## Background
Assembly shops close plastic instrument housings by hand with six screws each. Missed, proud and stripped screws get through to their customers. We supply these shops with production equipment and need a floor-standing automatic screw driving machine that one operator can serve. We expect to sell about 120 a year.

The first housing is 229.7 × 309.7 mm and 86 mm high. It takes M3 × 8 pan-head screws (ISO 7045, Phillips 1) in two rows 180 mm apart, three to a row at 110 mm. The screw seats lie 4 mm below the top face, in 6.2 mm recesses. Screws arrive loose, in bulk.

## Goals
- Drive one screw at least every 4.5 s, while the operator changes another housing.
- Set the tightening torque anywhere from 0.4 to 1.5 N m.
- Report a screw that stands proud or a thread that strips.
- Carry 8 kg at each working place, and a driving tool of up to 3 kg.
- Let the operator load at a height between 750 and 1,000 mm.

## Constraints
- At most 1,500 mm wide, 1,350 mm deep and 2,050 mm high, with everything that sticks out or moves while it works.
- At most 300 kg. Two people must be able to roll it to another line.
- Single-phase 220 V, rated at 750 W, and shop air at 5 bar.
- An emergency stop must cut power to every motor and vent the air. Restarting must need a separate reset.
- Indoor use in one or two shifts; dropped screws are normal.
- Works cost of no more than €7,000.

The designer's answer:

## What six screws ask for
At 4.5 s a screw, a housing takes 27 s. That is about as long as an operator needs to unload, inspect and reload, so the machine needs two working places. The forces are small: they come mainly from the moving masses and the push on the bit. Position matters more, because a 5.6 mm screw head has to enter a 6.2 mm recess.

## Two sliding tables under a fixed bridge
A turntable would also give two places. With two 300 × 380 mm fixtures set long side to long side, its corners sweep a circle of 2 × √(300² + 190²) = 710 mm past the operator's hands, and the head still needs two horizontal axes. A bridge that travels over fixed nests would have to move its own beam as well as the head.

I choose a fixed bridge with one X-Z head, and a table for each place that brings the work under it. X then needs 760 mm of travel and each table 420 mm. All three can share one belt module, which the cost aim favours. The bit covers 294 × 360 mm of each fixture, so it reaches the whole housing except under the clamp arms.

## Fetching screws or blowing them
Blowing screws through a hose would save the trip to the feeder, but it adds an escapement and jaws. A bought presenter between the tables, with vacuum pick-up, costs less. The farthest hole is 326 mm from it:

- X out and back at 800 mm/s and 5 m/s²: 2 × 0.57 s
- Z down to the presenter and up, at 300 mm/s and 3 m/s²: 0.75 s
- Z to the work and back, 148 mm each way at the same rates: 1.19 s
- 16 turns at 2,000 rpm: 0.48 s
- grip: 0.1 s

That makes 3.7 s, so pick-up is fast enough.

## Belts for the long axes, a screw for the short one
A ball screw of 10 mm lead would have to turn at 4,800 rpm for 800 mm/s. A 16-tooth 5M pulley moves 80 mm a turn, so a 3:1 geared stepper runs at 1,800 rpm. There its 0.45 N m gives 0.45 × 3 / 0.0127 = 106 N; I count on 90 N. A head of about 16 kg at 5 m/s² needs 80 N, and a loaded table of about 15.5 kg needs 78 N. Without the gearbox the motor would feel the load's inertia nine times as strongly.

Each belt strand is set to 80 N. With the saddle near its motor, the short strand loses 95 % of the pull: 76 N in normal running, but 142 N at the 150 N peak, where it goes slack. The gearbox shaft, rated for 400 N, now carries up to 294 N; with strands set to 142 N it would carry 418 N. Before release the setting must therefore rise to 100 N only, and the peak fall to 100 N. Steppers with encoders are cheaper than servo motors.

Z must hold its load without power, so it gets a 12 × 10 ball screw and a motor with a 1 N m brake. That brake holds 2π × 1 / 0.01 = 628 N against some 70 N of slide with a 3 kg tool.

## A thin table stack
The size 15 rails, four low blocks and a saddle put the nest floor at 864 mm on an 800 mm deck. The saddle reaches round a sheet cover that keeps dropped screws off the rails. The table motors hang under the deck, inside the console. They end 638 mm above the floor, 6.5 mm over the console's bottom sheet, and so set its depth.

## Holding the housing
Acetal corner blocks locate the housing on a 6 mm upright land with 0.15 mm of play a side. Above it they flare by 10°, so the housing can go in tilted. The screw head has 0.3 mm a side in its recess, and the nest's 0.15 mm and the nozzle's 0.13 mm leave at most 0.02 mm for all other errors. A spring stop must therefore take up the nest's play; it isn't in the model yet. Two swing clamps on each table's outer side lift and turn away for loading. At 2 bar, bore 32 with a 16 mm rod gives 603 mm² × 0.2 MPa = 120 N. With the pad 100 mm out that is 12 N m on the rod, of the 27 N m allowed. At the corner holes the nose passes the arm with about 9 mm to spare.

## A nose that yields
The driver rides on a sprung plate with 15 mm of float. Its two springs give 15 N at rest and 43 N fully pressed; with about 21 N of weight the push is 36 to 64 N. A probe reads the plate's height and so finds a proud screw. The driver's torque curve shows a stripped thread.

The nozzle holds the screw by its head and slides back up to 8 mm as the bit follows the screw into its recess. Its spring holds it out with 3.8 N against the vacuum's 2.6 N. The driver mount and nozzle holder are dowelled to one plate, which keeps spindle and nose on one axis.

## Frame, deck and bridge
At 120 a year, castings would need patterns and weigh more. The frame is 60 × 40 × 2.5 mm tube with an 8 mm deck, all S235 and welded. A 12 mm deck would add about 39 kg and break the mass limit. Welding warps the deck, so the frame is stress relieved and both table seats are then milled 1 mm deep in one set-up.

The columns are 4 mm sheet channels with faced ends. X's 150 N moves the bridge 0.01 mm if their ends are rigid, and 0.05 mm if the tops can turn. Neither counts the 8 mm deck bending under their feet, which is still to be worked out. The beam is a hollow 6063 extrusion, 125 mm high. It resists the twist of the overhung head and houses the X motor and the cables.

Saddles, plates and brackets are milled from 6061, since their seats matter and the numbers don't pay for casting dies. Panels, doors and covers are laser-cut and bent. Rails, motors, driver, presenter, valves and controls are bought.

## Power, air and leads
A 480 W, 48 V supply feeds the drives and the screwdriver; a 150 W, 24 V supply feeds the logic. The stop button drops a safety relay. The relay opens two contactors in series, closes the Z brake and vents the air, and only the reset button restores it. One of its contacts also feeds the presenter and the fans, together 29 W or 1.2 A, whose small motors would otherwise run on after a stop.

The Z and sensor leads climb the left column; the screwdriver's come from its controller on the right one. All cross the beam's hollow and enter a drag chain of 60 mm bend radius. Motor and driver leads run unbroken; only the three sensors share a junction box. Each table has a small chain for clamp air.

## Building and servicing it
The order is frame, feet, doors, wired backplate, presenter, table modules, bridge, head, driver, console and panels. Belt modules are built and tensioned on the bench. Holes in the Z base reach the screws behind it. Once the front plate and cover are off, the Z axis therefore comes off its dowels in one piece when the X belt is changed. The backplate's units come off from the front.

## Check against the brief
- **Screw every 4.5 s:** missed in part. The 3.7 s is calculated and has to be tested, but the second table can't be loaded safely meanwhile until a guard keeps hands and head apart.
- **Torque 0.4 to 1.5 N m:** met; the driver covers 0.3 to 1.8 N m.
- **Proud screws and stripped threads:** sensed; limits to be tested.
- **8 kg and 3 kg:** met. Wiper and chain drag adds to the 80 and 78 N above, but at 4 m/s² those fall to 64 and 62 N of the 90 N. A 3 kg tool adds about 17 N to the push.
- **Loading height:** met, 864 mm.
- **Size:** met without the guard. Rigid parts measure about 1,310 × 1,210 × 1,844 mm with the doors shut. The head's cable loop swings past the left side, but the width stays under 1,370 mm.
- **Mass:** estimated at 290 kg without the guard, to be weighed with it. The welded frame is 151 kg of that and must get lighter to make room for the guard. It rolls on four castors of 120 kg each, so it needs a fairly even floor; whether two people can push it has to be tested.
- **Supply:** 220 V and 5 bar met. At full output and some 88 % efficiency the two supplies draw (480 + 150) / 0.88 = 716 W, within the 750 W; a 600 W supply for the drives would take that to 852 W. The efficiency, and whether the drives and the screwdriver manage on 480 W, have to be tested, and the cycle may lengthen.
- **Emergency stop:** not fully met. The circuit cuts the axes, the screwdriver, the presenter and the fans, vents the air and needs a reset. But the contactors sit ahead of the 48 V supply, whose charge feeds the motors a moment longer, so its output must be cut too.
- **One or two shifts, dropped screws:** covers and block wipers are fitted; life and dirt are to be tested.
- **Works cost:** not costed; a priced parts list has to show it. Shared belt modules, steppers and pick-up feeding serve it.

Weak spots remain. There is no guard, and the fixtures pass the presenter's stand with as little as 11 mm, less than a finger's 25 mm. Before release the machine must therefore get its own guard: fixed screens, and at each table an interlocked opening that lets nothing move within reach of the loading hands. It has to let the head go on serving the other table, and to fit the size limit and the mass left, now 10 kg; it adds to the cost. A stop also releases the clamps, and the housing then only rests in its nest. Only the controller keeps Z from coming down on the presenter; a position switch on X must block that as well. This housing uses 148 of Z's 150 mm, so each lower one gets its own raised nest, made with its order, that brings its top face to the same height, where the clamps reach it too. The model doesn't have the guard yet.

design.py (build123d, millimetres) builds the pieces and their assembly, and ends with product, the parts list, where each made piece names the folder of its shop programs. Its other words: bodies: what moves as one, the first standing still; joins: how the copies of a body hold; joints: a tree, each at 0 in the pose drawn; stops: copies that meet at the end of a range; loops: pins that close a linkage; couples: gears, screws, belts and cables; springs: their two ends; cables: drawn only; order: each copy with the way it comes from, and how far; show: about six seconds of the product at work; carries: the load of its use; yearly: how many are made in a year; spec: the ratings, loads, sizes and flows of such a product; drives: what moves each axis; tools: tool points with their payload. Part 1 of 5:

FILE: design.py
"""Floor-standing automatic screw driving machine: an X-Z head on a fixed bridge over two Y tables, with a screw presenter between them."""

import math
from collections import defaultdict

from build123d import *


def both(size):
    return (-size, size)


def grid(xs, ys):
    return [(x, y) for x in xs for y in ys]


def square(pitch, x=0, y=0):
    return grid((x - pitch / 2, x + pitch / 2), (y - pitch / 2, y + pitch / 2))


# ---- Stock and fasteners
SHEET, PLATE, THICK = 1.5, 3, 4  # inside bend radius is one thickness; what is tapped M4 is THICK
EDGE_BREAK = 0.3  # on the cut edges that a hand meets
TUBE_W, TUBE_H, TUBE_WALL, TUBE_R, VENT = 40, 60, 2.5, 4, 5.5
PITCH = {3: 0.5, 4: 0.7, 5: 0.8, 6: 1, 8: 1.25, 16: 2}
CLEAR = {3: 3.4, 4: 4.5, 5: 5.5, 6: 6.6, 8: 9}
COUNTERBORE = {3: 6.2, 4: 7.8, 5: 9.5, 6: 11}
CAP_HEAD = {3: (5.5, 2.5), 4: (7, 3), 5: (8.5, 4), 6: (10, 5), 8: (13, 6)}  # ISO 4762: head, key
BUTTON_HEAD = {3: (5.7, 2), 4: (7.6, 2.5), 5: (9.5, 3), 6: (10.5, 4), 8: (14, 5)}  # ISO 7380: head, key
HEX_HEAD = {4: (7, 2.8), 8: (13, 5.3)}  # ISO 4017: flats, height
WASHERS = {5: (5.3, 15, 1.2), 6: (6.4, 18, 1.6)}  # ISO 7093: bore, outside, thickness
CLINCH_D, STANDOFF_D = 5.4, {3: 4.2, 4: 7.1}  # shanks of the self-clinching M4 nut and standoffs
DOWEL, DOWEL_L, LEAD_IN, PRESS = 6, 16, 0.4, 0.02  # pins are m6, their holes reamed PRESS under size
SMALL_DOWEL, SMALL_DOWEL_L, SLIP, REAM_STOCK, REAM_SHORT = 4, 12, 0.03, 0.2, 0.5

# ---- Cabinet
WIDTH, DEPTH, FRAME_Z, DECK_Z, DECK_T = 1200, 900, 120, 800, 8
FRAME_TOP = DECK_Z - DECK_T
DECK_SEAT, DECK_SEAT_MARGIN, DECK_SEAT_R = 1, 3.5, 6  # under each Y module, milled after welding
MID_Z = (FRAME_Z + FRAME_TOP) / 2
OPEN_W, OPEN_D, OPEN_H = WIDTH - 2 * TUBE_W, DEPTH - 2 * TUBE_H, FRAME_TOP - FRAME_Z - 2 * TUBE_H
POST_X, POST_Y, RAIL_Y = (WIDTH - TUBE_W) / 2, (DEPTH - TUBE_H) / 2, (DEPTH - TUBE_W) / 2
RAIL_ZS = (FRAME_Z + TUBE_H / 2, FRAME_TOP - TUBE_H / 2)
CORNER_W, CORNER_L, CORNER_T = 100, 240, 10
CASTOR_AT, CASTOR_HOLES = (-32, -158), grid(both(25.75), both(30.75))  # from the foot
PAN_D, PAN_H = (DEPTH - 3 * TUBE_W) / 3, 13
MID_RAIL_Y = TUBE_W + PAN_D - RAIL_Y
GUSSET, GUSSET_HOLE, PANEL_GAP, PANEL_FLANGE = 45, 18, 2, 15
FANS, FAN_PITCH, GRILLE_RADII, GRILLE_SLOT = grid(both(240), [-160]), 105, range(18, 63, 7), 3.5
ISOLATOR_AT, ISOLATOR_PITCH, ISOLATOR_L, EARTH_STUD_AT = (-290, 176), 48, 55, (-290, 60)
GLAND_AT, REGULATOR_AT, AIR_INLET_AT = (-450, -190), (400, 100), (480, 30)  # on the rear panel
REGULATOR_HOLES = grid(both(14), [0])
DOOR_W, DOOR_H, DOOR_T, DOOR_X, DOOR_Z, DOOR_SWING = 554, 444, 20, 279, 405, 110
PIVOT_X, PIVOT_IN, LATCH_X, LATCH_CUT = 544, 11, 56, (24, 84)
STOP_W, STOP_T = 40, 6  # the bar behind the doors
LATCH_GRIP = DOOR_T + STOP_T + 1
PIVOT_PAD = (25, 14, 6)
STAY_ARM, STAY_PIN, STAY_W, STAY_POST = 200, (235, 19), 16, 8  # the stay's eye on the door and its pin on the sill, inward from the pivot
LEFT_STUD_AT, REAR_STUD_AT, FASCIA_STUD_AT, FRAME_EARTH_AT = (100, -150), (-500, -150), (400, 130), (10, -170)  # earth points

# ---- Console
CONSOLE_OUT, CONSOLE_Z, KNEE, SLOPE_RUN = 210, 630, 90, 50
CONSOLE_Y, CONSOLE_H = -DEPTH / 2 - CONSOLE_OUT, DECK_Z - CONSOLE_Z
CONSOLE_LINE = [(SLOPE_RUN, CONSOLE_H), (0, KNEE), (0, 0), (CONSOLE_OUT, 0)]
CONSOLE_SCREWS = grid([68], (42, 112))
SLOPE = Plane((0, SLOPE_RUN / 2, (KNEE + CONSOLE_H) / 2), (1, 0, 0), (0, KNEE - CONSOLE_H, SLOPE_RUN)).location
BUTTON_XS, STOP_BUTTON_X, BUTTON_HOLE = (-520, -466, 397, 440, 483), 548, 22.5  # IEC 60947-5-1 panel holes
DISPLAY_CUT = (126, 46)
PORT_AT, PORT_WINDOW, PORT_DROP = (-498, 42), (76, 58), 5  # the recess ends just above the lower bend
PORT_SHELL, PORT_CUT, PORT_HOLES = (27.5, 10.7), (28.8, 12), grid(both(16.65), [0])  # D-sub 15, IEC 60807-3 shell A

# ---- Belt modules of X, Y1 and Y2: x along the travel from the motor's end, z up from the rail seat
MODULE_W, BASE_T, LIP_T, LIP_H, COVER_Z, COVER_FLANGE = 125, 8, 3, 9, 32, 15.5
Y_LENGTH, Y_HOME, Y_TRAVEL, Y_RAIL = 775, 150, 420, 580
X_LENGTH, X_TRAVEL, X_RAIL = 1115, 760, 920
X_HOME = (X_LENGTH - X_TRAVEL) / 2
RAIL_15 = dict(w=15, h=12.5, pitch=60, m=4, sink=5.3, top=24, gap=4.5, block=(56.8, 34), holes=square(26), deep=5.5)  # size 15 low profile guide
RAIL_12 = dict(w=12, h=8, pitch=25, m=3, sink=4.5, top=13, gap=3, block=(34.7, 27), holes=grid(both(7.5), both(10)), deep=3.5)  # size 12 miniature guide
RAIL_SPREAD, BLOCKS, BLOCK_SINK = 36, square(72), (8.5, 2.5)
DATUM_W, DATUM_H, DATUM_END, SEAT_STOCK = 2.5, 2, 80, 1  # each rail lies against a rib; seats and ribs are milled in one set-up
RAIL_SEAT = tuple(RAIL_SPREAD + y for y in both(RAIL_15["w"] / 2))
MOTOR_S, MOTOR_PITCH, MOTOR_PILOT, MOTOR_L, MOTOR_FLANGE, BRAKE_L, ENCODER_L = 57, 47.14, 38.1, 80, 5, 46, 28  # NEMA 23
SOCKET_UP, SOCKET_FLOOR = 12, MOTOR_S / 2 - 5  # the keyed sockets of motor, brake and encoder
GEAR_L, GEAR_RATIO, GEAR_SHAFT, GEAR_SHOULDER, KEY_W = 53, 3, 12, 5, 4  # DIN 6885 key
PULLEY_X, IDLER_IN, PULLEY_D, PULLEY_TEETH, BELT_PITCH = 50, 80, 24.3, 16, 5  # HTD 5M
BELT_W, BELT_T, BELT_Z, PULLEY_W = 15, 1.75, 15, 20
PULLEY_TOP = BASE_T + BELT_Z + PULLEY_W / 2  # from the gearbox's flange
AXLE_D, AXLE_PLAY, AXLE_GRIP = 8, 0.02, 0.03  # the idler pin slips through its 688 bearings and is tight in the upper cheek only
SADDLE_L, SADDLE_W, SADDLE_WEB, SADDLE_UP, SADDLE_DOWN, SADDLE_ROOM, SADDLE_GROOVE = 140, 164, 6, 13, 13, 107, (58.5, 64.5)
SADDLE_TOP, GROOVE_FLOOR = RAIL_15["top"] + SADDLE_UP, -7.5
SADDLE_SCREWS, SADDLE_DOWELS = grid(both(38), both(73)), grid([0], both(73))
JAW_L, JAW_H, JAW_BACK, JAW_TONGUE, JAW_GROOVE, JAW_SCREWS = 60, 28, -7.5, 4, (3.1, 2.2), grid(both(24), [-2.5])
JAW_Z = BELT_Z - RAIL_15["top"]
BELT_SCREWS, JAW_WINDOW, JAW_WINDOW_Y = grid(both(17.5), both(9.3)), (70, 14), 10.5
FORK_X, FORK_W, FORK_H, FORK_CHEEK, FORK_THROAT, FORK_STEP, FORK_FOOT = (-9, 50), 32, 30, 4, 17, 24, 18
FORK_SCREWS, JACK_Z = grid([37], both(9.5)), 10
END_L, END_W, END_SINK = 20, 118.4, 9
END_SCREWS, COVER_SCREWS = grid([END_L / 2], both(20)), grid([END_L / 2], both(40))
SIDE_LANE, BUFFER_D, BUFFER_H, OVERRUN = 51, 14, 15, 5  # buffers in one lane, the home switch in the other
SADDLE_BUFFER_D, SADDLE_BUFFER_H, SADDLE_OVERRUN = 16, 30, 3  # they stop a coasting saddle short of the pulleys and the switch
BUFFER_Z, BUTT_L, BUTT_T, BUTT_FOOT, BUTT_SCREWS = 23, 26, 8, 13, grid((12.5, 21.5), [0])  # the stop block behind each buffer
SWITCH_AHEAD, SWITCH_SCREWS, SWITCH_LEAD, LEAD_HOLE = 88, grid((-9, -17), [0]), (29, -SIDE_LANE), 7
FLAG_L, FLAG_W, FLAG_H, FLAG_SCREWS = 22, 24, 16, grid((10, 19), [12.6])
BASE_SCREWS = [(32, 38), *grid((240, 490, 735), both(52))]
TABLE_X, Y_FRONT, Y_SEAT_Z = 236, -580, DECK_Z - DECK_SEAT + BASE_T

# ---- Bridge
COLUMN_X, COLUMN_Y, COLUMN_W, COLUMN_D, COLUMN_H, COLUMN_LAP, COLUMN_END_T = 505, 130, 55, 170, 475, 40, 8
COLUMN_SCREWS, COLUMN_BOLTS, COLUMN_DOWELS = grid([27], (58, COLUMN_H - 58)), grid((17, 40), both(64)), grid([28], both(47))
COLUMN_DOWEL_IN = 6.5
WAY_X, WAY_W, WAY_L = 27, 32, 70  # the cable way through deck, column and beam
BEAM_SEAT_Y, BEAM_D, BEAM_WALL, BEAM_FLOOR, BEAM_CORNER = 43, 172, 6, 12, 10
BEAM_Z = DECK_Z + COLUMN_H + MODULE_W / 2
BEAM_TOP = BEAM_Z + MODULE_W / 2
BEAM_CAP_SCREWS = grid(both(55), (-8, 8 - BEAM_D))
HATCH, HATCH_LID, HATCH_PITCH = 70, 94, 82  # behind the X motor
TOWER_AT, TOWER_SCREWS = (-528, 110), square(32)
RISER_X, RISER = -465, (54, 48)  # where the cables leave the beam
SCREEN_W, SCREEN_D, SCREEN_H, SCREEN_Y, SCREEN_Z = 122, 92, 102, 42, 1222
SCREEN_ARM, SCREEN_SCREWS, SCREEN_ARM_SCREWS, SCREEN_LEAD_Z = (110, 68, 60), grid((35, 95), both(18)), grid((30, 56), both(18)), 1205

# ---- Head: x across, y up from the Z module's foot, z forward from its back
HEAD_X, HEAD_Z, HEAD_PLATE_W, HEAD_PLATE_Y, HEAD_PLATE_T = -12, 1185, 110, (42, 458), 12
HEAD_Y = BEAM_SEAT_Y - SADDLE_TOP - HEAD_PLATE_T
Z_W, Z_D, Z_L, Z_FLOOR, Z_WALL, Z_BEAD, Z_FOOT_T, Z_TOP_T, Z_TRAVEL = 100, 60, 505, 8, 4, 8, 12, 10, 150
Z_COVER_W, Z_COVER_Z, Z_COVER_FLANGE, Z_NOSE_W, Z_COVER_SCREW_X = 84, 82.5, 12, 56, 14
Z_BASE_SCREWS, Z_END_SCREWS = grid(both(7), (55, 250)) + grid(both(12), [412]), grid(both(40), [4]) + grid(both(46), [56])
Z_RAIL, Z_RAIL_Y, Z_RAIL_X, Z_BLOCK_Y = 275, 247.5, 26, 20
Z_END_DOWELS = grid(both(30), [Z_FLOOR / 2])  # they put motor and lower bearing on the screw's axis
SCREW_Z, SCREW_LEAD, SHOULDER_Y, NUT_D, NUT_FLANGE, NUT_PITCH = 48, 10, 430, 24, 10, 32 * math.sqrt(0.5)  # ball screw 12 x 10
SLIDER_Y, SLIDER_L, SLIDER_W, SLIDER_H, SLIDER_TOP, SLIDER_SINK, WING_T, WING_GAP = 325, 90, 82, 49, 71, 27, 8, 87
SLIDER_Z = Z_FLOOR + RAIL_12["top"]
Z_SWITCH_AT, Z_SIDE_SCREWS = (338, 35), grid((86, 106), [35])  # the two screws shut the holes for a lower limit switch
HOUSING_W, HOUSING_H, HOUSING_LIP, HOUSING_FOOT, HOUSING_SLOT, HOUSING_SCREWS = 76, 62, 3, 23, DATUM_H + 0.5, grid(both(31), [6.5])
Z_SEAT = (Z_RAIL_X - RAIL_12["w"] / 2, HOUSING_W / 2)  # for the rails and the bearing housing
FIXED_D, FIXED_W, FIXED_OPEN, RETAINER, RETAINER_PITCH, SPACER_BORE, SPACER_D, SPACER_L = 26, 8, 21, 40, 28, 10.1, 14.5, 6  # 7000 bearings
FLOATING_D, FLOATING_W = 22, 7  # 608 bearing
Z_PLATE_W, Z_PLATE_Y, Z_PLATE_T, Z_PLATE_ROWS, WING_X = 112, (-190, 126), 12, range(-140, 101, 40), 50  # from the slider's middle
WING_SCREWS = grid(both(WING_X), both(20))
SHELF_W, SHELF_D, SHELF_H, SHELF_SCREWS = 90, 152, 50, grid(both(35), [-35])  # behind the head
JUNCTION_AT, EJECTOR_AT, SHELF_UNIT_SCREWS = (24, 54), (-28, 54), grid(both(15), [0])
JUNCTION_H, SENSOR_PLUGS, SENSOR_PLUG, TRUNK_PLUG_X, TRUNK_PLUG = 20, (-29, -12, 5), (10, 30), 27, (15, 40)  # M8 and M12, IEC 61076-2

# ---- Floating driver
FLOAT_W, FLOAT_T, FLOAT_TRAVEL, FLOAT_SCREWS = 40, 12, 15, grid(both(14), (150, 260, 330))
FLOAT_Y = (15, 345)  # at the pick-up its lower end leaves a finger's 25 mm over the presenter, ISO 13854
FLOAT_Z = SLIDER_Z + SLIDER_TOP + Z_PLATE_T
FLOAT_RAIL, FLOAT_RAIL_Y, FLOAT_BLOCK_YS = 175, 117.5, (70, 160)
CARRIER_W, CARRIER_Y, CARRIER_T = 60, (-25, 195), 14
CARRIER_Z = FLOAT_Z + FLOAT_T + RAIL_12["top"]
ABUTMENT_L, ABUTMENT_SCREWS, SPRING_X, SPRING_POCKET = 25, grid(both(10), [12.5]), 22, (11, 17)
ABUTMENT_Y, ABUTMENT_H = CARRIER_Y[1] + FLOAT_TRAVEL, RAIL_12["top"] + CARRIER_T
FLOAT_SPRING = dict(wire=0.9, outer=9.5, active_coils=11, free_length=40, fitted_length=FLOAT_TRAVEL + SPRING_POCKET[1])
BIT_OUT, MOUNT_Y, MOUNT_T, MOUNT_SCREW_X = 31, 32, 12, 16
BIT_Y = HEAD_Y - CARRIER_Z - CARRIER_T - BIT_OUT
DRIVER_S, DRIVER_L, DRIVER_PILOT, DRIVER_PITCH, DRIVER_PLUGS = 60, 152, 30, 44, [(2, -9), (-6, 9)]
HOLDER_W, BRACKET_DOWELS = 24, grid(both(8), [MOUNT_T / 2])  # the dowels put driver and nose on one axis

# ---- Vacuum nose, upward from the nozzle's mouth
TIP_Z, NOZZLE_TRAVEL, BIT_D, BIT_BACK, BIT_L, AIRWAY = 1088.5, 8, 4, 3.5, 115, 4.8
SCREW_HEAD_H, RECESS_DEEP = 2.4, 1.8  # ISO 7045 M3; the head shuts the airway clear of the bit, however its recess is turned
GUIDE_D, GUIDE_PLAY, NOZZLE_L, COLLAR_D, COLLAR_T, MOUTH_D, MOUTH_L = 7.5, 0.06, 24, 8.8, 2.5, 5.8, 2.5  # the mouth takes an ISO 7045 M3 head
MOUTH_EDGE = 0.15
FRONT_Z, FRONT_D, FRONT_TIP_D, CHAMBER_D, FRONT_THREAD, FRONT_THREAD_L = (16, 51), 13, 10, 9, 10, 9  # M10 x 1
SPIGOT_D, SPRING_SEAT_Z, ADAPTER_D, ADAPTER_NECK_Z, ADAPTER_TOP, ADAPTER_THREAD = 6.5, 44, 14, 64, 87, 12  # M12 x 1
RELIEF_W, RELIEF_DEEP, PORT_Z, PORT_FLAT, PORT_FLAT_L = 2, 0.7, 57.5, 6, 10
BUSH_D, BUSH_L, SEAL_D, SEAL_L = 7, 8, 6.6, 2
BUSH_TOP, BUSH_PLAY = 72, 0.1  # the bush is sized after pressing, and lies so far under the spindle that the bit follows it
NOZZLE_SPRING = dict(wire=0.6, outer=8.2, active_coils=8, free_length=28, fitted_length=SPRING_SEAT_Z - NOZZLE_L - COLLAR_T)  # 3.8 N against the vacuum's 2.6 N

# ---- Fixtures: x outward from the table's middle
FIXTURE_W, FIXTURE_L, FIXTURE_T, FIXTURE_R, EAR_X, EAR_W, NOTCH_W, NOTCH_D = 300, 380, 20, 8, 210, 52, 70, 25
FIXTURE_Y, FIXTURE_Z, FIXTURE_SINK = Y_FRONT + Y_HOME, Y_SEAT_Z + SADDLE_TOP, 8
NEST_LEG, NEST_WALL, NEST_H, NEST_R, NEST_SCREWS = 75, 35, 40, 9, [(17, 58), (58, 17)]
NEST_LAND, NEST_FLARE, NEST_PLAY = 6, 10, 0.15  # a short upright land locates the work; the flare above lets it tilt
CLAMP_X, CLAMP_Y, CLAMP_S, CLAMP_PITCH, CLAMP_H, CLAMP_ROD_Z, CLAMP_PORTS = 184, 138, 45, 34, 80, 92, (34, 68)
CLAMP_BORE, CLAMP_ROD_D, PISTON_Z, PISTON_T = 32, 16, 20, 8
CLAMP_STROKE, CLAMP_LIFT, CLAMP_SWING = 10, 15, 90  # it grips in the middle of its straight stroke, and swings over the lift above that
CLAMP_OPEN = CLAMP_STROKE / 2 + CLAMP_LIFT
ARM_X, ARM_W, ARM_T, ARM_PAD_X, ARM_SLOT, PAD_T = (-14, 186), 25, 14, 100, (14, 4), 6
WORK_W, WORK_L = (size - 2 * (NEST_WALL + NEST_PLAY) for size in (FIXTURE_W, FIXTURE_L))
WORK_H, WORK_SINK, WORK_HOLES = CLAMP_ROD_Z - PAD_T, 4, grid(both(90), (-110, 0, 110))
TAB_X, TAB_W, TAB_SCREWS = (122, 238), 40, grid([134], both(11))

# ---- Presenter and its stand
STAND_Y, STAND_W, STAND_L, STAND_T, STAND_TOP = -92, 156, 276, 12, 924
CLEAT_Y, CLEAT_L, CLEAT_T, CLEAT_H, CLEAT_SCREW_X = 122, 140, 16, 30, 26
LEG_H, LEG_FOOT, LEG_SLOT_XS, LEG_SLOT_Z, LEG_SCREWS = 109, 36, (-52, 0, 52), 94, grid(both(30), [22])
LEG_Y, LEG_SHIFT = CLEAT_Y + CLEAT_T / 2, 4  # slots in the feet bring the presenter's nest under the bit
PRESENTER_Y, PRESENTER_SCREWS, PRESENTER_LEAD = -215, grid(both(50), (40, 205)), (0, 90)
PICKUP_Z, DISC_D, NOTCH_R, TRACK_GAP, SHANK_ROOM = 1005, 44, 20, 3.2, 14
DISC_Y, DISC_TOP = BIT_Y - PRESENTER_Y + NOTCH_R, PICKUP_Z - STAND_TOP

# ---- Drag chains: x toward the bend, z up from where they lie
X_CHAIN = dict(w=52, h=22, r=60, pitch=27, upper=8, tail=9, lower=24, ahead=1)
Y_CHAIN = dict(w=26, h=18, r=33, pitch=17, upper=8, tail=1, lower=45, ahead=0)
LUG_L, LUG_T, LUG_PITCH, CHAIN_FLOOR = 28, 4, 14, 2
X_BEND, Y_CHAIN_X, Y_CHAIN_HOLE = 230, 462, 250
Y_BEND = FIXTURE_Y - LUG_L / 2 - Y_CHAIN["upper"] * Y_CHAIN["pitch"]
SHELF_Z = BEAM_TOP + CHAIN_FLOOR + 2 * X_CHAIN["r"]

# ---- Backplate: x across, y up from its middle
BACK_W, BACK_H, BACK_T, BACK_FLANGE, BACK_SCREW_X, BACK_SCREW_Y = 900, 430, 2, 15, 345, 203
BACK_SCREWS = grid(both(BACK_SCREW_X), both(BACK_SCREW_Y))
BACK_Y, BACK_Z = MID_RAIL_Y - TUBE_W / 2 - BACK_T, DOOR_Z
BOARD_AT, BOARD_W, BOARD_H, BOARD_T, BOARD_UP, BOARD_HOLES = (-300, 125), 220, 130, 1.6, 10, grid((-105, 0, 105), both(60))
BOARD_PLUGS = dict(zip(("supply", "valves", "safety", "tower", "left buttons", "pendant", "right buttons", "display", "presenter", "X drive",
                        "X home", "Y1 drive", "Y1 home", "Y2 drive", "Y2 home", "Z drive", "head", "driver"), grid(range(-80, 81, 20), both(48))))
AXES, DRIVES_AT, DRIVE_SCREWS = ("X", "Y1", "Y2", "Z"), grid((-120, -60, 0, 60), [125]), grid([0], both(64))
DIN_RAILS, DIN_SCREWS, DIN_UNIT_L, SUPPLY_L = [(280, 115), (30, -130)], grid(both(135), [0]), 82, 125
DIN_UNITS = [{"Terminal row": [200], "Safety relay": [262], "Contactor": [298, 345], "Breaker": [389]}, {"Logic supply": [-50], "Motor supply": [70]}]
DUCT_Y, DUCT_L, DUCT_S, DUCT_SCREWS = -5, 840, 60, grid((-390, 10, 390), [0])
FILTER_AT, FILTER_SCREWS = (260, -125), grid(both(32), [0])
VALVES_AT, VALVE_SCREWS = (-240, -115), grid(both(66), [18])
DUMP_AT, DUMP_SCREWS = (-390, VALVES_AT[1]), grid([0], both(28))
EARTH_AT, EARTH_SCREWS, EARTH_WAYS, EARTH_UP = (350, -150), grid(both(48), [0]), range(-30, 31, 10), 7


# ---- Features

FACING = {"+x": ((0, 1, 0), (1, 0, 0)), "-x": ((0, -1, 0), (-1, 0, 0)), "+y": ((-1, 0, 0), (0, 1, 0)),
          "-y": ((1, 0, 0), (0, -1, 0)), "+z": ((1, 0, 0), (0, 0, 1)), "-z": ((1, 0, 0), (0, 0, -1))}
UP, DOWN, CUT = (Align.CENTER, Align.CENTER, Align.MIN), (Align.CENTER, Align.CENTER, Align.MAX), Mode.SUBTRACT


def on(side, level, points=((0, 0),)):
    """Places on the face that looks toward side; points give the other two coordinates, in the order x, y, z."""
    k = "xyz".index(side[1])
    return [Plane((*p[:k], level, *p[k:]), *FACING[side]).location for p in points]


def around(centres, points):
    return [(x + u, y + v) for x, y in centres for u, v in points]


def row(pitch, count):
    return [(k - (count - 1) / 2) * pitch for k in range(count)]


def block(x, y, z, mode=Mode.ADD, r=0):
    """A box; each size is a width about 0 or a span (from, to). r rounds its upright edges."""
    spans = [s if isinstance(s, tuple) else both(s / 2) for s in (x, y, z)]
    with BuildSketch(Plane.XY.offset(min(spans[2]))) as outline:
        with Locations((sum(spans[0]) / 2, sum(spans[1]) / 2)):
            Rectangle(*(abs(b - a) for a, b in spans[:2]))
        if r:
            fillet(outline.vertices(), r)
    extrude(outline.sketch, abs(spans[2][1] - spans[2][0]), mode=mode)


def prism(plane, corners, length, mode=Mode.ADD):
    with BuildSketch(plane) as outline:
        Polygon(*corners, align=None)
    extrude(outline.sketch, length, dir=plane.z_dir, mode=mode)


def turned(*corners):
    """A body of revolution about z, from (diameter, z) corners."""
    with BuildSketch(Plane.XZ) as half:
        Polygon(*[(d / 2, z) for d, z in corners], align=None)
    revolve(half.sketch, Axis.Z)


def hexagon(flats, z, mode=Mode.ADD):
    with BuildSketch(Plane.XY.offset(z[0])) as outline:
        RegularPolygon(flats / 2, 6, major_radius=False)
    extrude(outline.sketch, z[1] - z[0], mode=mode)


def pegs(places, d, height):
    with Locations(*places):
        Cylinder(d / 2, height, align=UP)


def holes(places, d, depth):
    with Locations(*places):
        Cylinder(d / 2, depth, align=DOWN, mode=CUT)


def tapped(places, m, depth):
    """Blind threads, with the tap drill's run-on."""
    holes(places, m, depth)
    holes(places, m - PITCH[m], depth + 2.5 * PITCH[m])


def counterbored(places, m, through, sink):
    holes(places, CLEAR[m], through)
    holes(places, COUNTERBORE[m], sink)


def chamfered(places, d, depth, mouth):
    holes(places, d, depth)
    with Locations(*places):
        Cone(d / 2, mouth / 2, (mouth - d) / 2, align=DOWN, mode=CUT)


def countersunk(places, m, through):
    chamfered(places, CLEAR[m], through, 2.24 * m)  # ISO 10642


def seats(places, d, depth):
    """Reamed or bored holes with a lead-in."""
    chamfered(places, d, depth, d + 2 * LEAD_IN)


def dowel_seats(places, d, depth):
    """Blind holes in which a dowel is pressed down to the floor."""
    seats(places, d - PRESS, depth - REAM_SHORT)
    holes(places, d - REAM_STOCK, depth)


def windows(places, w, h, r, depth):
    """Openings with round corners; slots, where r is half the width."""
    with BuildSketch(*[Plane(place) for place in places]) as outline:
        if 2 * r < min(w, h):
            RectangleRounded(w, h, r)
        else:
            SlotOverall(max(w, h), min(w, h), rotation=90 * (h > w))
    extrude(outline.sketch, -depth, mode=CUT)


def folded(plane, line, length, t=SHEET):
    """Bent sheet, centred on the plane: one face follows the line, and the metal lies left of it."""
    front = [Vector(*p) for p in line]
    ways = [(b - a).normalized() for a, b in zip(front, front[1:])]
    lefts = [Vector(-w.Y, w.X) for w in (ways[0], *ways, ways[-1])]
    back = [p + (a + b) * (t / (1 + a.dot(b))) for p, a, b in zip(front, lefts, lefts[1:])]
    with BuildSketch(plane) as section:
        Polygon(*front, *back[::-1], align=None)
        for k in range(1, len(ways)):
            outer, inner = (front[k], back[k]) if ways[k - 1].cross(ways[k]).Z > 0 else (back[k], front[k])
            fillet(section.vertices().sort_by_distance(inner)[0], t)
            fillet(section.vertices().sort_by_distance(outer)[0], 2 * t)
    extrude(section.sketch, length / 2, both=True)


def channel(width, depth):
    """The line of a U whose back lies on 0."""
    return [(width / 2, -depth), (width / 2, 0), (-width / 2, 0), (-width / 2, -depth)]


def tray(w, h, depth, short=2.5 * SHEET):
    """A sheet on z = 0 with four flanges turned down, which end short of the corners."""
    folded(Plane.XZ, channel(w, depth), h - 2 * short)
    folded(Plane.YZ, channel(h, depth), w - 2 * short)


def rail_holes(size, length):
    return row(size["pitch"], int((length - 20) // size["pitch"]) + 1)


def upright(points):
    """The same pattern along y."""
    return [(y, x) for x, y in points]


def stay_line(swing):
    """From the stay's eye on the right door to its pin on the sill."""
    return Vector(-STAY_PIN[0], STAY_PIN[1]) + Vector(STAY_ARM, 0).rotate(Axis.Z, swing)


def lug_holes(chain, links):
    return [-links * chain["pitch"] - LUG_L / 2 + x for x in both(LUG_PITCH / 2)]


def fixed_lug(chain):
    return lug_holes(chain, chain["lower"] - chain["ahead"])


def on_beam(points):
    """Points of the plan, in the beam's own x and z."""
    return [(X_LENGTH / 2 - x, BEAM_SEAT_Y - y) for x, y in points]


def under_columns(points):
    return [(side * (COLUMN_X + x), COLUMN_Y + y) for side in both(1) for x, y in points]


def under_stand():
    return [(x, STAND_Y + side * (LEG_Y + y)) for side in both(1) for x, y in LEG_SCREWS]


def under_chains():
    return grid(both(Y_CHAIN_X), [Y_BEND - x for x in fixed_lug(Y_CHAIN)])


# ---- Cabinet

def tube(plane, length):
    with BuildSketch(plane) as section:
        RectangleRounded(TUBE_W, TUBE_H, TUBE_R)
        RectangleRounded(TUBE_W - 2 * TUBE_WALL, TUBE_H - 2 * TUBE_WALL, TUBE_R - TUBE_WALL, mode=CUT)
    return extrude(section.sketch, length / 2, both=True)


def rail_tube(length):
    ends = tube(Plane.YZ, length).faces().filter_by(Axis.X)
    chamfer([edge for end in ends for edge in end.outer_wire().edges()], EDGE_BREAK)
    holes(on("+y", TUBE_W / 2, [(length / 4, 0)]), VENT, TUBE_WALL)  # weld vent


def make_post():
    with BuildPart() as post:
        tube(Plane.XY, FRAME_TOP - FRAME_Z)
    return post.part


def make_side_rail():
    with BuildPart() as rail:
        rail_tube(OPEN_D)
    return rail.part


def make_long_rail():
    with BuildPart() as rail:
        rail_tube(OPEN_W)
    return rail.part


def on_door_rail(inward=0, back=0):
    return grid(both(PIVOT_X - inward), [PIVOT_IN + back - TUBE_W / 2])


def make_door_rail():
    with BuildPart() as rail:
        rail_tube(OPEN_W)
        holes(on("+z", TUBE_H / 2, on_door_rail()), 6.2, TUBE_WALL)
        holes(on("+z", TUBE_H / 2, on_door_rail(*STAY_PIN)), 6.2, TUBE_WALL)
    return rail.part


def make_pivot_pad():
    length, width, thick = PIVOT_PAD
    with BuildPart() as pad:
        block(length, width, (0, thick))
        holes(on("+z", thick), 5, thick)
    return pad.part


def make_backplate_bar():
    with BuildPart() as bar:
        block(STOP_W, (0, STOP_T), OPEN_H)
        holes(on("-y", 0, [(0, BACK_Z - MID_Z + z) for z in both(BACK_SCREW_Y)]), 6, STOP_T)
    return bar.part


def make_door_stop():
    with BuildPart() as bar:
        block(STOP_W, STOP_T, CONSOLE_Z - FRAME_Z - TUBE_H)
        holes(on("+y", STOP_T / 2, [FRAME_EARTH_AT]), 4, STOP_T)
    return bar.part


def make_corner_plate():
    with BuildPart() as plate:
        block((TUBE_W / 2 - CORNER_W, TUBE_W / 2), (TUBE_H / 2 - CORNER_L, TUBE_H / 2), CORNER_T, r=TUBE_R)
        holes(on("+z", CORNER_T / 2), 16, CORNER_T)
        holes(on("+z", CORNER_T / 2, around([CASTOR_AT], CASTOR_HOLES)), 8, CORNER_T)
    return plate.part


def make_gusset():
    with BuildPart() as gusset:
        prism(Plane.XY, [(6, 0), (GUSSET, 0), (GUSSET, 10), (10, GUSSET), (0, GUSSET), (0, 6)], THICK)
        holes(on("+z", THICK, [(GUSSET_HOLE, GUSSET_HOLE)]), 4, THICK)
    return gusset.part


def make_floor_pan():
    with BuildPart() as pan:
        tray(OPEN_W, PAN_D, PAN_H)
    return pan.part


def make_deck():
    def top(points):
        return on("+z", 0, points)

    def under_tables(points):
        return [(x - v, Y_FRONT + u) for x in both(TABLE_X) for u, v in points]

    with BuildPart() as deck:
        block(WIDTH, DEPTH, (-DECK_T, 0))
        block(WIDTH - 2 * PLATE, (CONSOLE_Y + SLOPE_RUN + SHEET, 0), (-DECK_T, 0))
        windows(top(under_columns([(WAY_X, 0)])), WAY_W, WAY_L, 8, DECK_T)
        windows(top(under_tables([(PULLEY_X, 0)])), MOTOR_S + 5, MOTOR_S + 5, 4, DECK_T)
        holes(top(grid(both(Y_CHAIN_X), [Y_CHAIN_HOLE]) + [PRESENTER_LEAD]), 25, DECK_T)
        holes(top(under_tables([SWITCH_LEAD])), 12, DECK_T)
        holes(top(under_columns(COLUMN_BOLTS)), 8, DECK_T)
        seats(top(under_columns(COLUMN_DOWELS)), DOWEL + 0.1, DECK_T)
        holes(top(under_tables(BASE_SCREWS) + under_stand()), 6, DECK_T)
        holes(top(under_chains()), 4, DECK_T)
        windows(top(under_tables([(Y_LENGTH / 2, 0)])), MODULE_W + 2 * DECK_SEAT_MARGIN, Y_LENGTH + 2 * DECK_SEAT_MARGIN, DECK_SEAT_R, DECK_SEAT)
    return deck.part


def make_cheek():
    with BuildPart() as cheek:
        prism(Plane.YZ.offset(-PLATE / 2), CONSOLE_LINE + [(CONSOLE_OUT, CONSOLE_H)], PLATE)
        holes(on("+x", PLATE / 2, CONSOLE_SCREWS), CLEAR[5], PLATE)
    return cheek.part


def make_fascia():
    with BuildPart() as fascia:
        folded(Plane.YZ, CONSOLE_LINE, WIDTH - 2 * PLATE - 1)
        windows(on("-y", 0, around([PORT_AT], [(0, -PORT_DROP)])), *PORT_WINDOW, 2, SHEET)
        bend_lines = fascia.faces().filter_by(GeomType.CYLINDER).group_by(lambda face: round(face.radius, 2))[-1].edges().filter_by(Axis.X)
        outside = [face for face in fascia.faces() if any(edge in bend_lines for edge in face.edges())]
        chamfer([edge for face in outside for edge in face.edges() if edge not in bend_lines], EDGE_BREAK)
        holes([SLOPE * Pos(x, 0) for x in (*BUTTON_XS, STOP_BUTTON_X)], BUTTON_HOLE, SHEET)
        windows([SLOPE], *DISPLAY_CUT, 1, SHEET)
        holes(on("-z", 0, [FASCIA_STUD_AT]), 4, SHEET)
    return fascia.part


def make_fascia_rib():
    with BuildPart() as rib:
        prism(Plane.YZ.offset(-THICK / 2), [(SHEET, 5), (5, SHEET), (90, SHEET), (90, 150), (42, 150), (SHEET, KNEE - 4)], THICK)
        holes(on("+x", THICK / 2, CONSOLE_SCREWS), 4, THICK)
    return rib.part


def make_port_plate():
    with BuildPart() as plate:
        block(PORT_WINDOW[0] + 24, PORT_WINDOW[1] + 18, (-PLATE, 0), r=3)
        windows(on("+z", 0), *PORT_CUT, 2, PLATE)
        holes(on("+z", 0, PORT_HOLES), 3, PLATE)
    return plate.part


def panel_screws(opening):
    return grid(both(opening / 2 - GUSSET_HOLE), both(OPEN_H / 2 - GUSSET_HOLE))


def panel(opening):
    """A flush panel; its flanges stop short of the gussets that it is screwed to."""
    w, h, short, relief = opening - 2 * PANEL_GAP, OPEN_H - 2 * PANEL_GAP, GUSSET + 5, 2
    block(w, h, (-SHEET, 0), r=2)
    windows(on("+z", 0, grid(both(w / 2), [0])), 6 * SHEET, h - 2 * (short - relief), 0.9, SHEET)
    windows(on("+z", 0, grid([0], both(h / 2))), w - 2 * (short - relief), 6 * SHEET, 0.9, SHEET)
    tray(w, h, PANEL_FLANGE, short)
    holes(on("+z", 0, panel_screws(opening)), CLEAR[5], SHEET)


def make_right_panel():
    with BuildPart() as sheet:
        panel(OPEN_D)
        with BuildSketch():
            with Locations(*FANS):
                for radius in reversed(GRILLE_RADII):
                    Circle(radius + GRILLE_SLOT / 2)
                    Circle(radius - GRILLE_SLOT / 2, mode=CUT)
                for angle in both(45):
                    Rectangle(140, 6, rotation=angle, mode=CUT)
        extrude(amount=-SHEET, mode=CUT)
        holes(on("+z", 0, around(FANS, square(FAN_PITCH)) + square(ISOLATOR_PITCH, *ISOLATOR_AT)), CLEAR[4], SHEET)
        holes(on("+z", 0, [ISOLATOR_AT]), 46, SHEET)
        holes(on("+z", 0, [EARTH_STUD_AT]), 4, SHEET)  # for a flush stud
    return sheet.part


def make_left_panel():  # lets the fans' air out
    with BuildPart() as sheet:
        panel(OPEN_D)
        windows(on("+z", 0, around([(0, 140)], grid(row(130, 4), row(14, 8)))), 110, 6, 3, SHEET)
        holes(on("+z", 0, [LEFT_STUD_AT]), 4, SHEET)
    return sheet.part


def make_rear_panel():
    with BuildPart() as sheet:
        panel(OPEN_W)
        holes(on("+z", 0, [GLAND_AT, AIR_INLET_AT]), 20.4, SHEET)
        holes(on("+z", 0, around([REGULATOR_AT], REGULATOR_HOLES)), CLEAR[4], SHEET)
        holes(on("+z", 0, [REAR_STUD_AT]), 4, SHEET)
    return sheet.part


def make_door():
    with BuildPart() as door:
        tray(DOOR_W, DOOR_H, DOOR_T)
        windows(on("+z", 0, [(LATCH_X - DOOR_X, 0)]), *LATCH_CUT, 12, SHEET)
        holes(on("+y", DOOR_H / 2, [(PIVOT_X - DOOR_X, -PIVOT_IN)]), 6.3, DOOR_H)
        holes(on("+y", DOOR_H / 2, [(PIVOT_X - STAY_ARM - DOOR_X, -PIVOT_IN)]), STANDOFF_D[4], DOOR_H)  # for the stay below and the earth lead above
    return door.part


def make_door_stay():
    """The end of its slot stops the door before the door's edge can lever on the post."""
    near, far, slot = stay_line(0).length - 3, stay_line(DOOR_SWING).length, 6.4
    with BuildPart() as stay:
        block((-STAY_W / 2, far + STAY_W / 2), STAY_W, (0, THICK), r=7)
        holes(on("+z", THICK), STANDOFF_D[4] + 0.3, THICK)
        windows(on("+z", THICK, [((near + far) / 2, 0)]), far - near + 6, slot, slot / 2, THICK)
    return stay.part


def backplate_threads():
    return (around(DRIVES_AT, DRIVE_SCREWS) + around(DIN_RAILS, DIN_SCREWS) + around([(0, DUCT_Y)], DUCT_SCREWS) + around([DUMP_AT], DUMP_SCREWS)
            + around([FILTER_AT], FILTER_SCREWS) + around([VALVES_AT], VALVE_SCREWS) + around([EARTH_AT], EARTH_SCREWS))


def make_backplate():
    with BuildPart() as plate:
        folded(Plane.XZ, [(-x, -z - BACK_T) for x, z in channel(BACK_W, BACK_FLANGE)], BACK_H, BACK_T)
        holes(on("+z", 0, BACK_SCREWS), 7.5, BACK_T)
        holes(on("+z", 0, backplate_threads()), CLINCH_D, BACK_T)
        holes(on("+z", 0, around([BOARD_AT], BOARD_HOLES)), STANDOFF_D[3], BACK_T)
    return plate.part


# ---- Bridge

def make_column():
    web, flange = COLUMN_D - 2 * SHEET, COLUMN_W - 2 * SHEET
    with BuildPart() as column:
        folded(Plane.XY.offset(COLUMN_H / 2), [(-x, y) for y, x in channel(web, flange)], COLUMN_H, THICK)
        holes(on("+y", web / 2, COLUMN_SCREWS), 4, web)
    return column.part


def make_column_end():
    y, x = COLUMN_D / 2 - SHEET - THICK, COLUMN_W - 2 * SHEET
    with BuildPart() as plate:
        prism(Plane.XY, [(THICK, THICK - y), (2 * THICK, -y), (x, -y), (x, y), (2 * THICK, y), (THICK, y - THICK)], COLUMN_END_T)
        windows(on("+z", COLUMN_END_T, [(WAY_X, 0)]), WAY_W, WAY_L, 8, COLUMN_END_T)
        holes(on("+z", COLUMN_END_T, COLUMN_BOLTS), CLEAR[8], COLUMN_END_T)
        dowel_seats(on("-z", 0, COLUMN_DOWELS), DOWEL, COLUMN_DOWEL_IN)
    return plate.part


def make_left_column_cover():
    with BuildPart() as cover:
        folded(Plane.XY.offset(COLUMN_H / 2), [(COLUMN_W + x, -y) for y, x in channel(COLUMN_D, COLUMN_LAP)], COLUMN_H - 1)
        holes(on("+y", COLUMN_D / 2, COLUMN_SCREWS), CLEAR[5], COLUMN_D)
    return cover.part


def make_right_column_cover():
    with BuildPart() as cover:
        add(make_left_column_cover())
        holes(on("+x", COLUMN_W, around([(SCREEN_Y - COLUMN_Y, SCREEN_Z - DECK_Z)], SCREEN_ARM_SCREWS)), CLEAR[4], SHEET)
        holes(on("+x", COLUMN_W, [(0, SCREEN_LEAD_Z - DECK_Z)]), 25, SHEET)
    return cover.part


def make_screen_arm():
    out, back, high = SCREEN_ARM
    with BuildPart() as arm:
        folded(Plane.XY, [(0, back), (0, 0), (out, 0)], high, PLATE)
        holes(on("+y", PLATE, SCREEN_SCREWS) + on("+x", PLATE, SCREEN_ARM_SCREWS), CLEAR[4], PLATE)
    return arm.part


# ---- Belt modules

def seat_outline(seat, floor, stock):
    """A rail's seat and its datum rib, from the outside inward; as extruded, both carry stock."""
    flank, edge = seat
    pad = [(edge + stock, floor), (edge + stock, floor + stock)] if stock else []
    return pad + [(flank + stock, floor + stock), (flank + stock, floor + DATUM_H), (flank - DATUM_W, floor + DATUM_H), (flank - DATUM_W, floor)]


def base_outline(depth, stock=0):
    edge = MODULE_W / 2
    half = [(edge, -depth), (edge, LIP_H), (edge - LIP_T, LIP_H), (edge - LIP_T, 0), *seat_outline(RAIL_SEAT, 0, stock)]
    return half + [(-y, z) for y, z in reversed(half)]


def beam_hollow():
    top, low, front, rear, c = BEAM_WALL - MODULE_W / 2, MODULE_W / 2 - BEAM_FLOOR, -BASE_T, BEAM_WALL - BEAM_D, BEAM_CORNER
    return [(top + c, rear), (low - c, rear), (low, rear + c), (low, front - c), (low - c, front), (top + c, front), (top, front - c), (top, rear + c)]


def stop_places(low, high, lane, reach):
    """The two stop blocks of a carriage whose ends travel from low to high along x; reach is its overrun and the buffer's length."""
    return [Location((low - reach, lane), 180), Pos(high + reach, lane)]


def module_stops(home, travel):
    return stop_places(home - SADDLE_L / 2, home + travel + SADDLE_L / 2, SIDE_LANE, SADDLE_OVERRUN + SADDLE_BUFFER_H)


def z_stops():
    stops = stop_places(SLIDER_Y - SLIDER_L / 2 - Z_TRAVEL, SLIDER_Y + SLIDER_L / 2 + NUT_FLANGE, 0, OVERRUN + BUFFER_H)
    return [Location((0, 0, Z_FLOOR), 90) * place for place in stops]


def stop_screws(stops, level=0):
    return [stop * place for stop in stops for place in on("+z", level, BUTT_SCREWS)]


def make_stop_block():
    with BuildPart() as stop:
        block((0, BUTT_L), BUFFER_D, (0, BUTT_FOOT))
        block((0, BUTT_T), BUFFER_D, (0, BUFFER_Z + BUFFER_D / 2))
        holes(on("-x", 0, [(0, BUFFER_Z)]), 4, BUTT_T)
        holes(on("+z", BUTT_FOOT, BUTT_SCREWS), CLEAR[4], BUTT_FOOT)
    return stop.part


def at_both_ends(length, points):
    return points + [(length - x, y) for x, y in points]


def module_holes(length, home, travel, rail):
    """What a belt module needs in the face that it is built on."""
    for end in (0, length - DATUM_END):
        block((end, end + DATUM_END), 2 * RAIL_SPREAD, (0, DATUM_H), CUT)
    holes(on("+z", 0, around([(home + travel / 2, 0)], grid(rail_holes(RAIL_15, rail), both(RAIL_SPREAD)))), 4, BASE_T)
    holes(on("+z", 0, square(MOTOR_PITCH, PULLEY_X)), CLEAR[4], BASE_T)
    holes(on("+z", 0, at_both_ends(length, END_SCREWS) + around([(length - IDLER_IN, 0)], FORK_SCREWS)), 5, BASE_T)
    tapped(stop_screws(module_stops(home, travel)), 4, BASE_T + 1)
    tapped(on("+z", 0, around([(home - SWITCH_AHEAD, -SIDE_LANE)], SWITCH_SCREWS)), 3, BASE_T)
    holes(on("+z", 0, [SWITCH_LEAD]), LEAD_HOLE, BASE_T + BEAM_CORNER)


def make_y_base():
    with BuildPart() as base:
        prism(Plane.YZ, base_outline(BASE_T), Y_LENGTH)
        module_holes(Y_LENGTH, Y_HOME, Y_TRAVEL, Y_RAIL)
        seats(on("-z", -BASE_T, [(PULLEY_X, 0)]), MOTOR_PILOT, BASE_T)
        holes(on("+z", 0, BASE_SCREWS), CLEAR[6], BASE_T)
    return base.part


def make_beam():  # +y is its underside
    with BuildPart() as beam:
        prism(Plane.YZ, base_outline(BEAM_D), X_LENGTH)
        prism(Plane.YZ, beam_hollow(), X_LENGTH, CUT)
        module_holes(X_LENGTH, X_HOME, X_TRAVEL, X_RAIL)
        holes(on("+z", 0, [(PULLEY_X, 0)]), MOTOR_PILOT + 0.2, BASE_T)
        holes(on("+y", MODULE_W / 2, on_beam(under_columns(COLUMN_BOLTS))), 8, BEAM_FLOOR)
        seats(on("+y", MODULE_W / 2, on_beam(under_columns(COLUMN_DOWELS))), DOWEL + 0.1, BEAM_FLOOR)
        windows(on("+y", MODULE_W / 2, on_beam(under_columns([(WAY_X, 0)]))), WAY_W, WAY_L, 8, BEAM_FLOOR)
        holes(on("-y", -MODULE_W / 2, on_beam(around([TOWER_AT], TOWER_SCREWS) + [(X_BEND + x, COLUMN_Y) for x in fixed_lug(X_CHAIN)])), 4, BEAM_WALL)
        holes(on("-y", -MODULE_W / 2, on_beam([TOWER_AT])), 11, BEAM_WALL)
        windows(on("-y", -MODULE_W / 2, on_beam([(RISER_X, COLUMN_Y)])), *RISER, 8, BEAM_WALL)
        windows(on("-z", -BEAM_D, [(PULLEY_X, 0)]), HATCH, HATCH, 8, BEAM_WALL)
        holes(on("-z", -BEAM_D, square(HATCH_PITCH, PULLEY_X)), 4, BEAM_WALL + BEAM_CORNER)
        tapped(on("-x", 0, BEAM_CAP_SCREWS) + on("+x", X_LENGTH, BEAM_CAP_SCREWS), 4, 11)
    return beam.part


def make_beam_cap():
    with BuildPart() as cap:
        block(PLATE, MODULE_W, (-BEAM_D, COVER_Z + SHEET))
        fillet(cap.edges().filter_by(Axis.X), 2 * SHEET)
        holes(on("+x", PLATE / 2, BEAM_CAP_SCREWS), CLEAR[4], PLATE)
    return cap.part


def make_hatch_lid():
    with BuildPart() as lid:
        block(HATCH_LID, HATCH_LID, (0, SHEET), r=4)
        holes(on("+z", SHEET, square(HATCH_PITCH)), CLEAR[4], SHEET)
        windows(on("+z", SHEET, grid([0], row(10, 5))), 50, 4, 2, SHEET)
    return lid.part


def module_cover(length):
    with BuildPart() as cover:
        folded(Plane.YZ.offset(length / 2), channel(MODULE_W, COVER_FLANGE), length)
        holes(on("+z", 0, at_both_ends(length, COVER_SCREWS)), CLEAR[5], SHEET)
    return cover.part


def make_x_cover():
    return module_cover(X_LENGTH)


def make_y_cover():
    return module_cover(Y_LENGTH)


def make_saddle():
    """It lies on the four blocks, dips under the cover's flanges and rises beside them; the belt's clamp stands in its window."""
    with BuildPart() as saddle:
        block(SADDLE_L, SADDLE_W, (-SADDLE_DOWN, SADDLE_UP))
        block(SADDLE_L, SADDLE_ROOM, (-SADDLE_DOWN, 0), CUT)
        block(SADDLE_L, 2 * SADDLE_GROOVE[1], (SADDLE_WEB, SADDLE_UP), CUT)
        for side in both(1):
            block(SADDLE_L, tuple(side * y for y in SADDLE_GROOVE), (GROOVE_FLOOR, SADDLE_UP), CUT)
        windows(on("+z", SADDLE_WEB, [(0, JAW_WINDOW_Y)]), *JAW_WINDOW, 3.5, SADDLE_WEB)
        holes(on("+z", SADDLE_WEB, around(BLOCKS, RAIL_15["holes"])), CLEAR[4], SADDLE_WEB)
        holes(on("+z", SADDLE_WEB, around(BLOCKS, RAIL_15["holes"])), *BLOCK_SINK)
        countersunk(on("+z", SADDLE_WEB, JAW_SCREWS), 4, SADDLE_WEB)
        holes(on("+z", SADDLE_UP, SADDLE_SCREWS), 6, SADDLE_UP + SADDLE_DOWN)
        dowel_seats(on("+z", SADDLE_UP, SADDLE_DOWELS), DOWEL, DOWEL_L / 2)
        tapped(on("-x", -SADDLE_L / 2, [(y - SIDE_LANE, SADDLE_WEB / 2) for y, _ in FLAG_SCREWS]), 3, 6)
    return saddle.part


def make_belt_jaw():
    """Its round grooves take six teeth of each end of the belt."""
    (wide, deep), face = JAW_GROOVE, PULLEY_D / 2
    with BuildPart() as jaw:
        block(JAW_L, (JAW_BACK, face), (JAW_Z - JAW_H / 2, JAW_Z + JAW_H / 2))
        block(JAW_L, (JAW_BACK, JAW_TONGUE), (0, JAW_H), CUT)
        windows(on("+z", JAW_Z + JAW_H / 2, grid(row(BELT_PITCH, JAW_L // BELT_PITCH), [face])), wide, 2 * deep, wide / 2, JAW_H)
        tapped(on("+y", face, around([(0, JAW_Z)], BELT_SCREWS)), 3, 9)
        tapped(on("+z", 0, JAW_SCREWS), 4, 10)
    return jaw.part


def make_belt_clamp():
    """It presses both ends of the belt into the jaw; a screw on either edge keeps each end from walking."""
    with BuildPart() as clamp:
        block(JAW_L, JAW_H, (0, PLATE), r=2)
        countersunk(on("+z", PLATE, BELT_SCREWS), 3, PLATE)
    return clamp.part


def idler_pin_outline():
    shank_d, head_d, neck = AXLE_D - AXLE_PLAY, AXLE_D + AXLE_GRIP, FORK_H - FORK_CHEEK
    return [(shank_d - 2 * LEAD_IN, 0), (shank_d, LEAD_IN), (shank_d, neck), (head_d, neck + LEAD_IN), (head_d, FORK_H)]

def make_idler_pin():
    with BuildPart() as axle:
        turned((0, 0), *idler_pin_outline(), (0, FORK_H))
    return axle.part


def make_idler_fork():
    with BuildPart() as fork:
        block(FORK_X, FORK_W, (0, FORK_H))
        block((FORK_X[0], FORK_THROAT), FORK_W, (FORK_CHEEK, FORK_H - FORK_CHEEK), CUT)
        block((FORK_STEP, FORK_X[1]), FORK_W, (FORK_FOOT, FORK_H), CUT)
        seats(on("+z", FORK_H), AXLE_D, FORK_H)
        windows(on("+z", FORK_FOOT, FORK_SCREWS), 13.5, CLEAR[5], CLEAR[5] / 2, FORK_FOOT)
        tapped(on("+x", FORK_X[1], [(0, JACK_Z)]), 5, 16)
    return fork.part


def make_end_block():
    with BuildPart() as end:
        block((0, END_L), END_W, (0, COVER_Z))
        counterbored(on("+z", COVER_Z, END_SCREWS), 5, COVER_Z, END_SINK)
        tapped(on("+z", COVER_Z, COVER_SCREWS), 4, 8)
    return end.part


def make_tension_block():
    with BuildPart() as end:
        add(make_end_block())
        counterbored(on("-x", 0, [(0, JACK_Z)]), 5, END_L, 6)
    return end.part


def make_home_flag():
    with BuildPart() as flag:
        folded(Plane.XY.offset(FLAG_H / 2), [(-FLAG_L, -SHEET / 2), (0, -SHEET / 2), (0, FLAG_W)], FLAG_H)
        holes(on("+x", 0, FLAG_SCREWS), CLEAR[3], SHEET)
    return flag.part


# ---- Head

def on_x_saddle(points):
    return around([(0, BEAM_Z - HEAD_Z)], points)


def make_head_plate():
    with BuildPart() as plate:
        block(HEAD_PLATE_W, HEAD_PLATE_Y, (-HEAD_PLATE_T, 0), r=2)
        counterbored(on("+z", 0, on_x_saddle(SADDLE_SCREWS)), 6, HEAD_PLATE_T, 6.5)
        seats(on("-z", -HEAD_PLATE_T, on_x_saddle(SADDLE_DOWELS)), DOWEL + 0.1, HEAD_PLATE_T)
        holes(on("+z", 0, Z_BASE_SCREWS + around([(0, SHELF_Z - HEAD_Z)], SHELF_SCREWS)), 5, HEAD_PLATE_T)
    return plate.part


def z_outline(stock=0):
    edge = Z_W / 2
    half = [(edge, 0), (edge, Z_D), (edge - Z_BEAD, Z_D), (edge - Z_BEAD, Z_D - Z_BEAD), (edge - Z_WALL, Z_D - Z_BEAD - Z_WALL), (edge - Z_WALL, Z_FLOOR),
            *seat_outline(Z_SEAT, Z_FLOOR, stock)]
    return half + [(-x, z) for x, z in reversed(half)]


def make_z_base():
    with BuildPart() as base:
        prism(Plane.XZ.offset(Z_TOP_T - Z_L), z_outline(), Z_L - Z_TOP_T - Z_FOOT_T)
        holes(on("+z", Z_FLOOR, Z_BASE_SCREWS), CLEAR[5], Z_FLOOR)
        holes(on("+z", Z_FLOOR, around([(0, Z_RAIL_Y)], grid(both(Z_RAIL_X), rail_holes(RAIL_12, Z_RAIL)))), 3, Z_FLOOR)
        holes(stop_screws(z_stops()), 4, Z_FLOOR)
        holes(on("+z", Z_FLOOR, on_x_saddle(SADDLE_SCREWS)), COUNTERBORE[6], Z_FLOOR)  # the head comes off its dowels whole, to change the X belt
        holes(on("+z", Z_FLOOR, around([(0, SHOULDER_Y)], HOUSING_SCREWS)), 5, Z_FLOOR)
        holes(on("+x", Z_W / 2, [Z_SWITCH_AT]), 8, Z_WALL)  # M8 x 1
        holes(on("+x", Z_W / 2, Z_SIDE_SCREWS), 3, Z_WALL)
        tapped(on("-y", Z_FOOT_T, Z_END_SCREWS) + on("+y", Z_L - Z_TOP_T, Z_END_SCREWS), 4, 12)
        dowel_seats(on("-y", Z_FOOT_T, Z_END_DOWELS) + on("+y", Z_L - Z_TOP_T, Z_END_DOWELS), SMALL_DOWEL, SMALL_DOWEL_L / 2)
    return base.part


def z_end_plate(thick):
    half = [(Z_W / 2, 0), (Z_W / 2, Z_D), (Z_NOSE_W / 2, Z_COVER_Z)]
    prism(Plane.XZ.offset(-thick), half + [(-x, z) for x, z in reversed(half)], thick)
    holes(on("+y", thick, Z_END_SCREWS), CLEAR[4], thick)
    tapped(on("+z", Z_COVER_Z, grid(both(Z_COVER_SCREW_X), [thick / 2])), 3, 6)


def make_z_foot_plate():
    with BuildPart() as plate:
        z_end_plate(Z_FOOT_T)
        seats(on("+y", Z_FOOT_T, Z_END_DOWELS), SMALL_DOWEL + SLIP, Z_FOOT_T)
        seats(on("+y", Z_FOOT_T, [(0, SCREW_Z)]), FLOATING_D, FLOATING_W + 2)
    return plate.part


def make_z_motor_plate():
    with BuildPart() as plate:
        z_end_plate(Z_TOP_T)
        seats(on("-y", 0, Z_END_DOWELS), SMALL_DOWEL + SLIP, Z_TOP_T)
        seats(on("+y", Z_TOP_T, [(0, SCREW_Z)]), MOTOR_PILOT, Z_TOP_T)
        holes(on("+y", Z_TOP_T, square(MOTOR_PITCH, 0, SCREW_Z)), 4, Z_TOP_T)
    return plate.part


def z_cover_screws():
    return grid(both(Z_COVER_SCREW_X), (Z_FOOT_T / 2, Z_L - Z_TOP_T / 2))


def make_z_cover():
    with BuildPart() as cover:
        folded(Plane.XZ.offset(-Z_L / 2), channel(Z_COVER_W, Z_COVER_FLANGE), Z_L)
        holes(on("+z", 0, z_cover_screws()), 4.2, SHEET)
    return cover.part


def z_block_screws():
    return around(grid(both(Z_RAIL_X), both(Z_BLOCK_Y)), upright(RAIL_12["holes"]))


def make_z_slider():
    """It holds the ball nut; its wings come out between base and cover."""
    axis = SCREW_Z - SLIDER_Z
    with BuildPart() as slider:
        block(SLIDER_W, SLIDER_L, (0, SLIDER_H))
        block(Z_PLATE_W, SLIDER_L, (SLIDER_H - WING_T, SLIDER_TOP))
        block(WING_GAP, SLIDER_L, (SLIDER_H, SLIDER_TOP), CUT)
        counterbored(on("+z", SLIDER_H, z_block_screws()), 3, SLIDER_H, SLIDER_SINK)
        tapped(on("+z", SLIDER_TOP, WING_SCREWS), 5, 11)
        seats(on("+y", SLIDER_L / 2, [(0, axis)]), NUT_D, 32)
        holes(on("+y", SLIDER_L / 2, [(0, axis)]), 15, SLIDER_L)
        tapped(on("+y", SLIDER_L / 2, square(NUT_PITCH, 0, axis)), 4, 8)
    return slider.part


def make_bearing_housing():
    axis, top = SCREW_Z - Z_FLOOR, 2 * FIXED_W - 0.15  # the retainer bears on the outer rings
    with BuildPart() as housing:
        block(HOUSING_W, (-HOUSING_LIP, top), (0, HOUSING_FOOT))
        block(RETAINER, (-HOUSING_LIP, top), (0, HOUSING_H))
        block(2 * Z_SEAT[0] + SLIP, (-HOUSING_LIP, top), (0, HOUSING_SLOT), CUT)  # fits over the datum ribs of the rails
        seats(on("+y", top, [(0, axis)]), FIXED_D, top)
        holes(on("+y", top, [(0, axis)]), FIXED_OPEN, top + HOUSING_LIP)
        tapped(on("+y", top, square(RETAINER_PITCH, 0, axis)), 3, 8)
        holes(on("+z", HOUSING_FOOT, HOUSING_SCREWS), CLEAR[5], HOUSING_FOOT)
    return housing.part


def make_bearing_retainer():
    with BuildPart() as retainer:
        block(RETAINER, RETAINER, (0, PLATE), r=4)
        holes(on("+z", PLATE), FIXED_OPEN, PLATE)
        holes(on("+z", PLATE, square(RETAINER_PITCH)), CLEAR[3], PLATE)
    return retainer.part
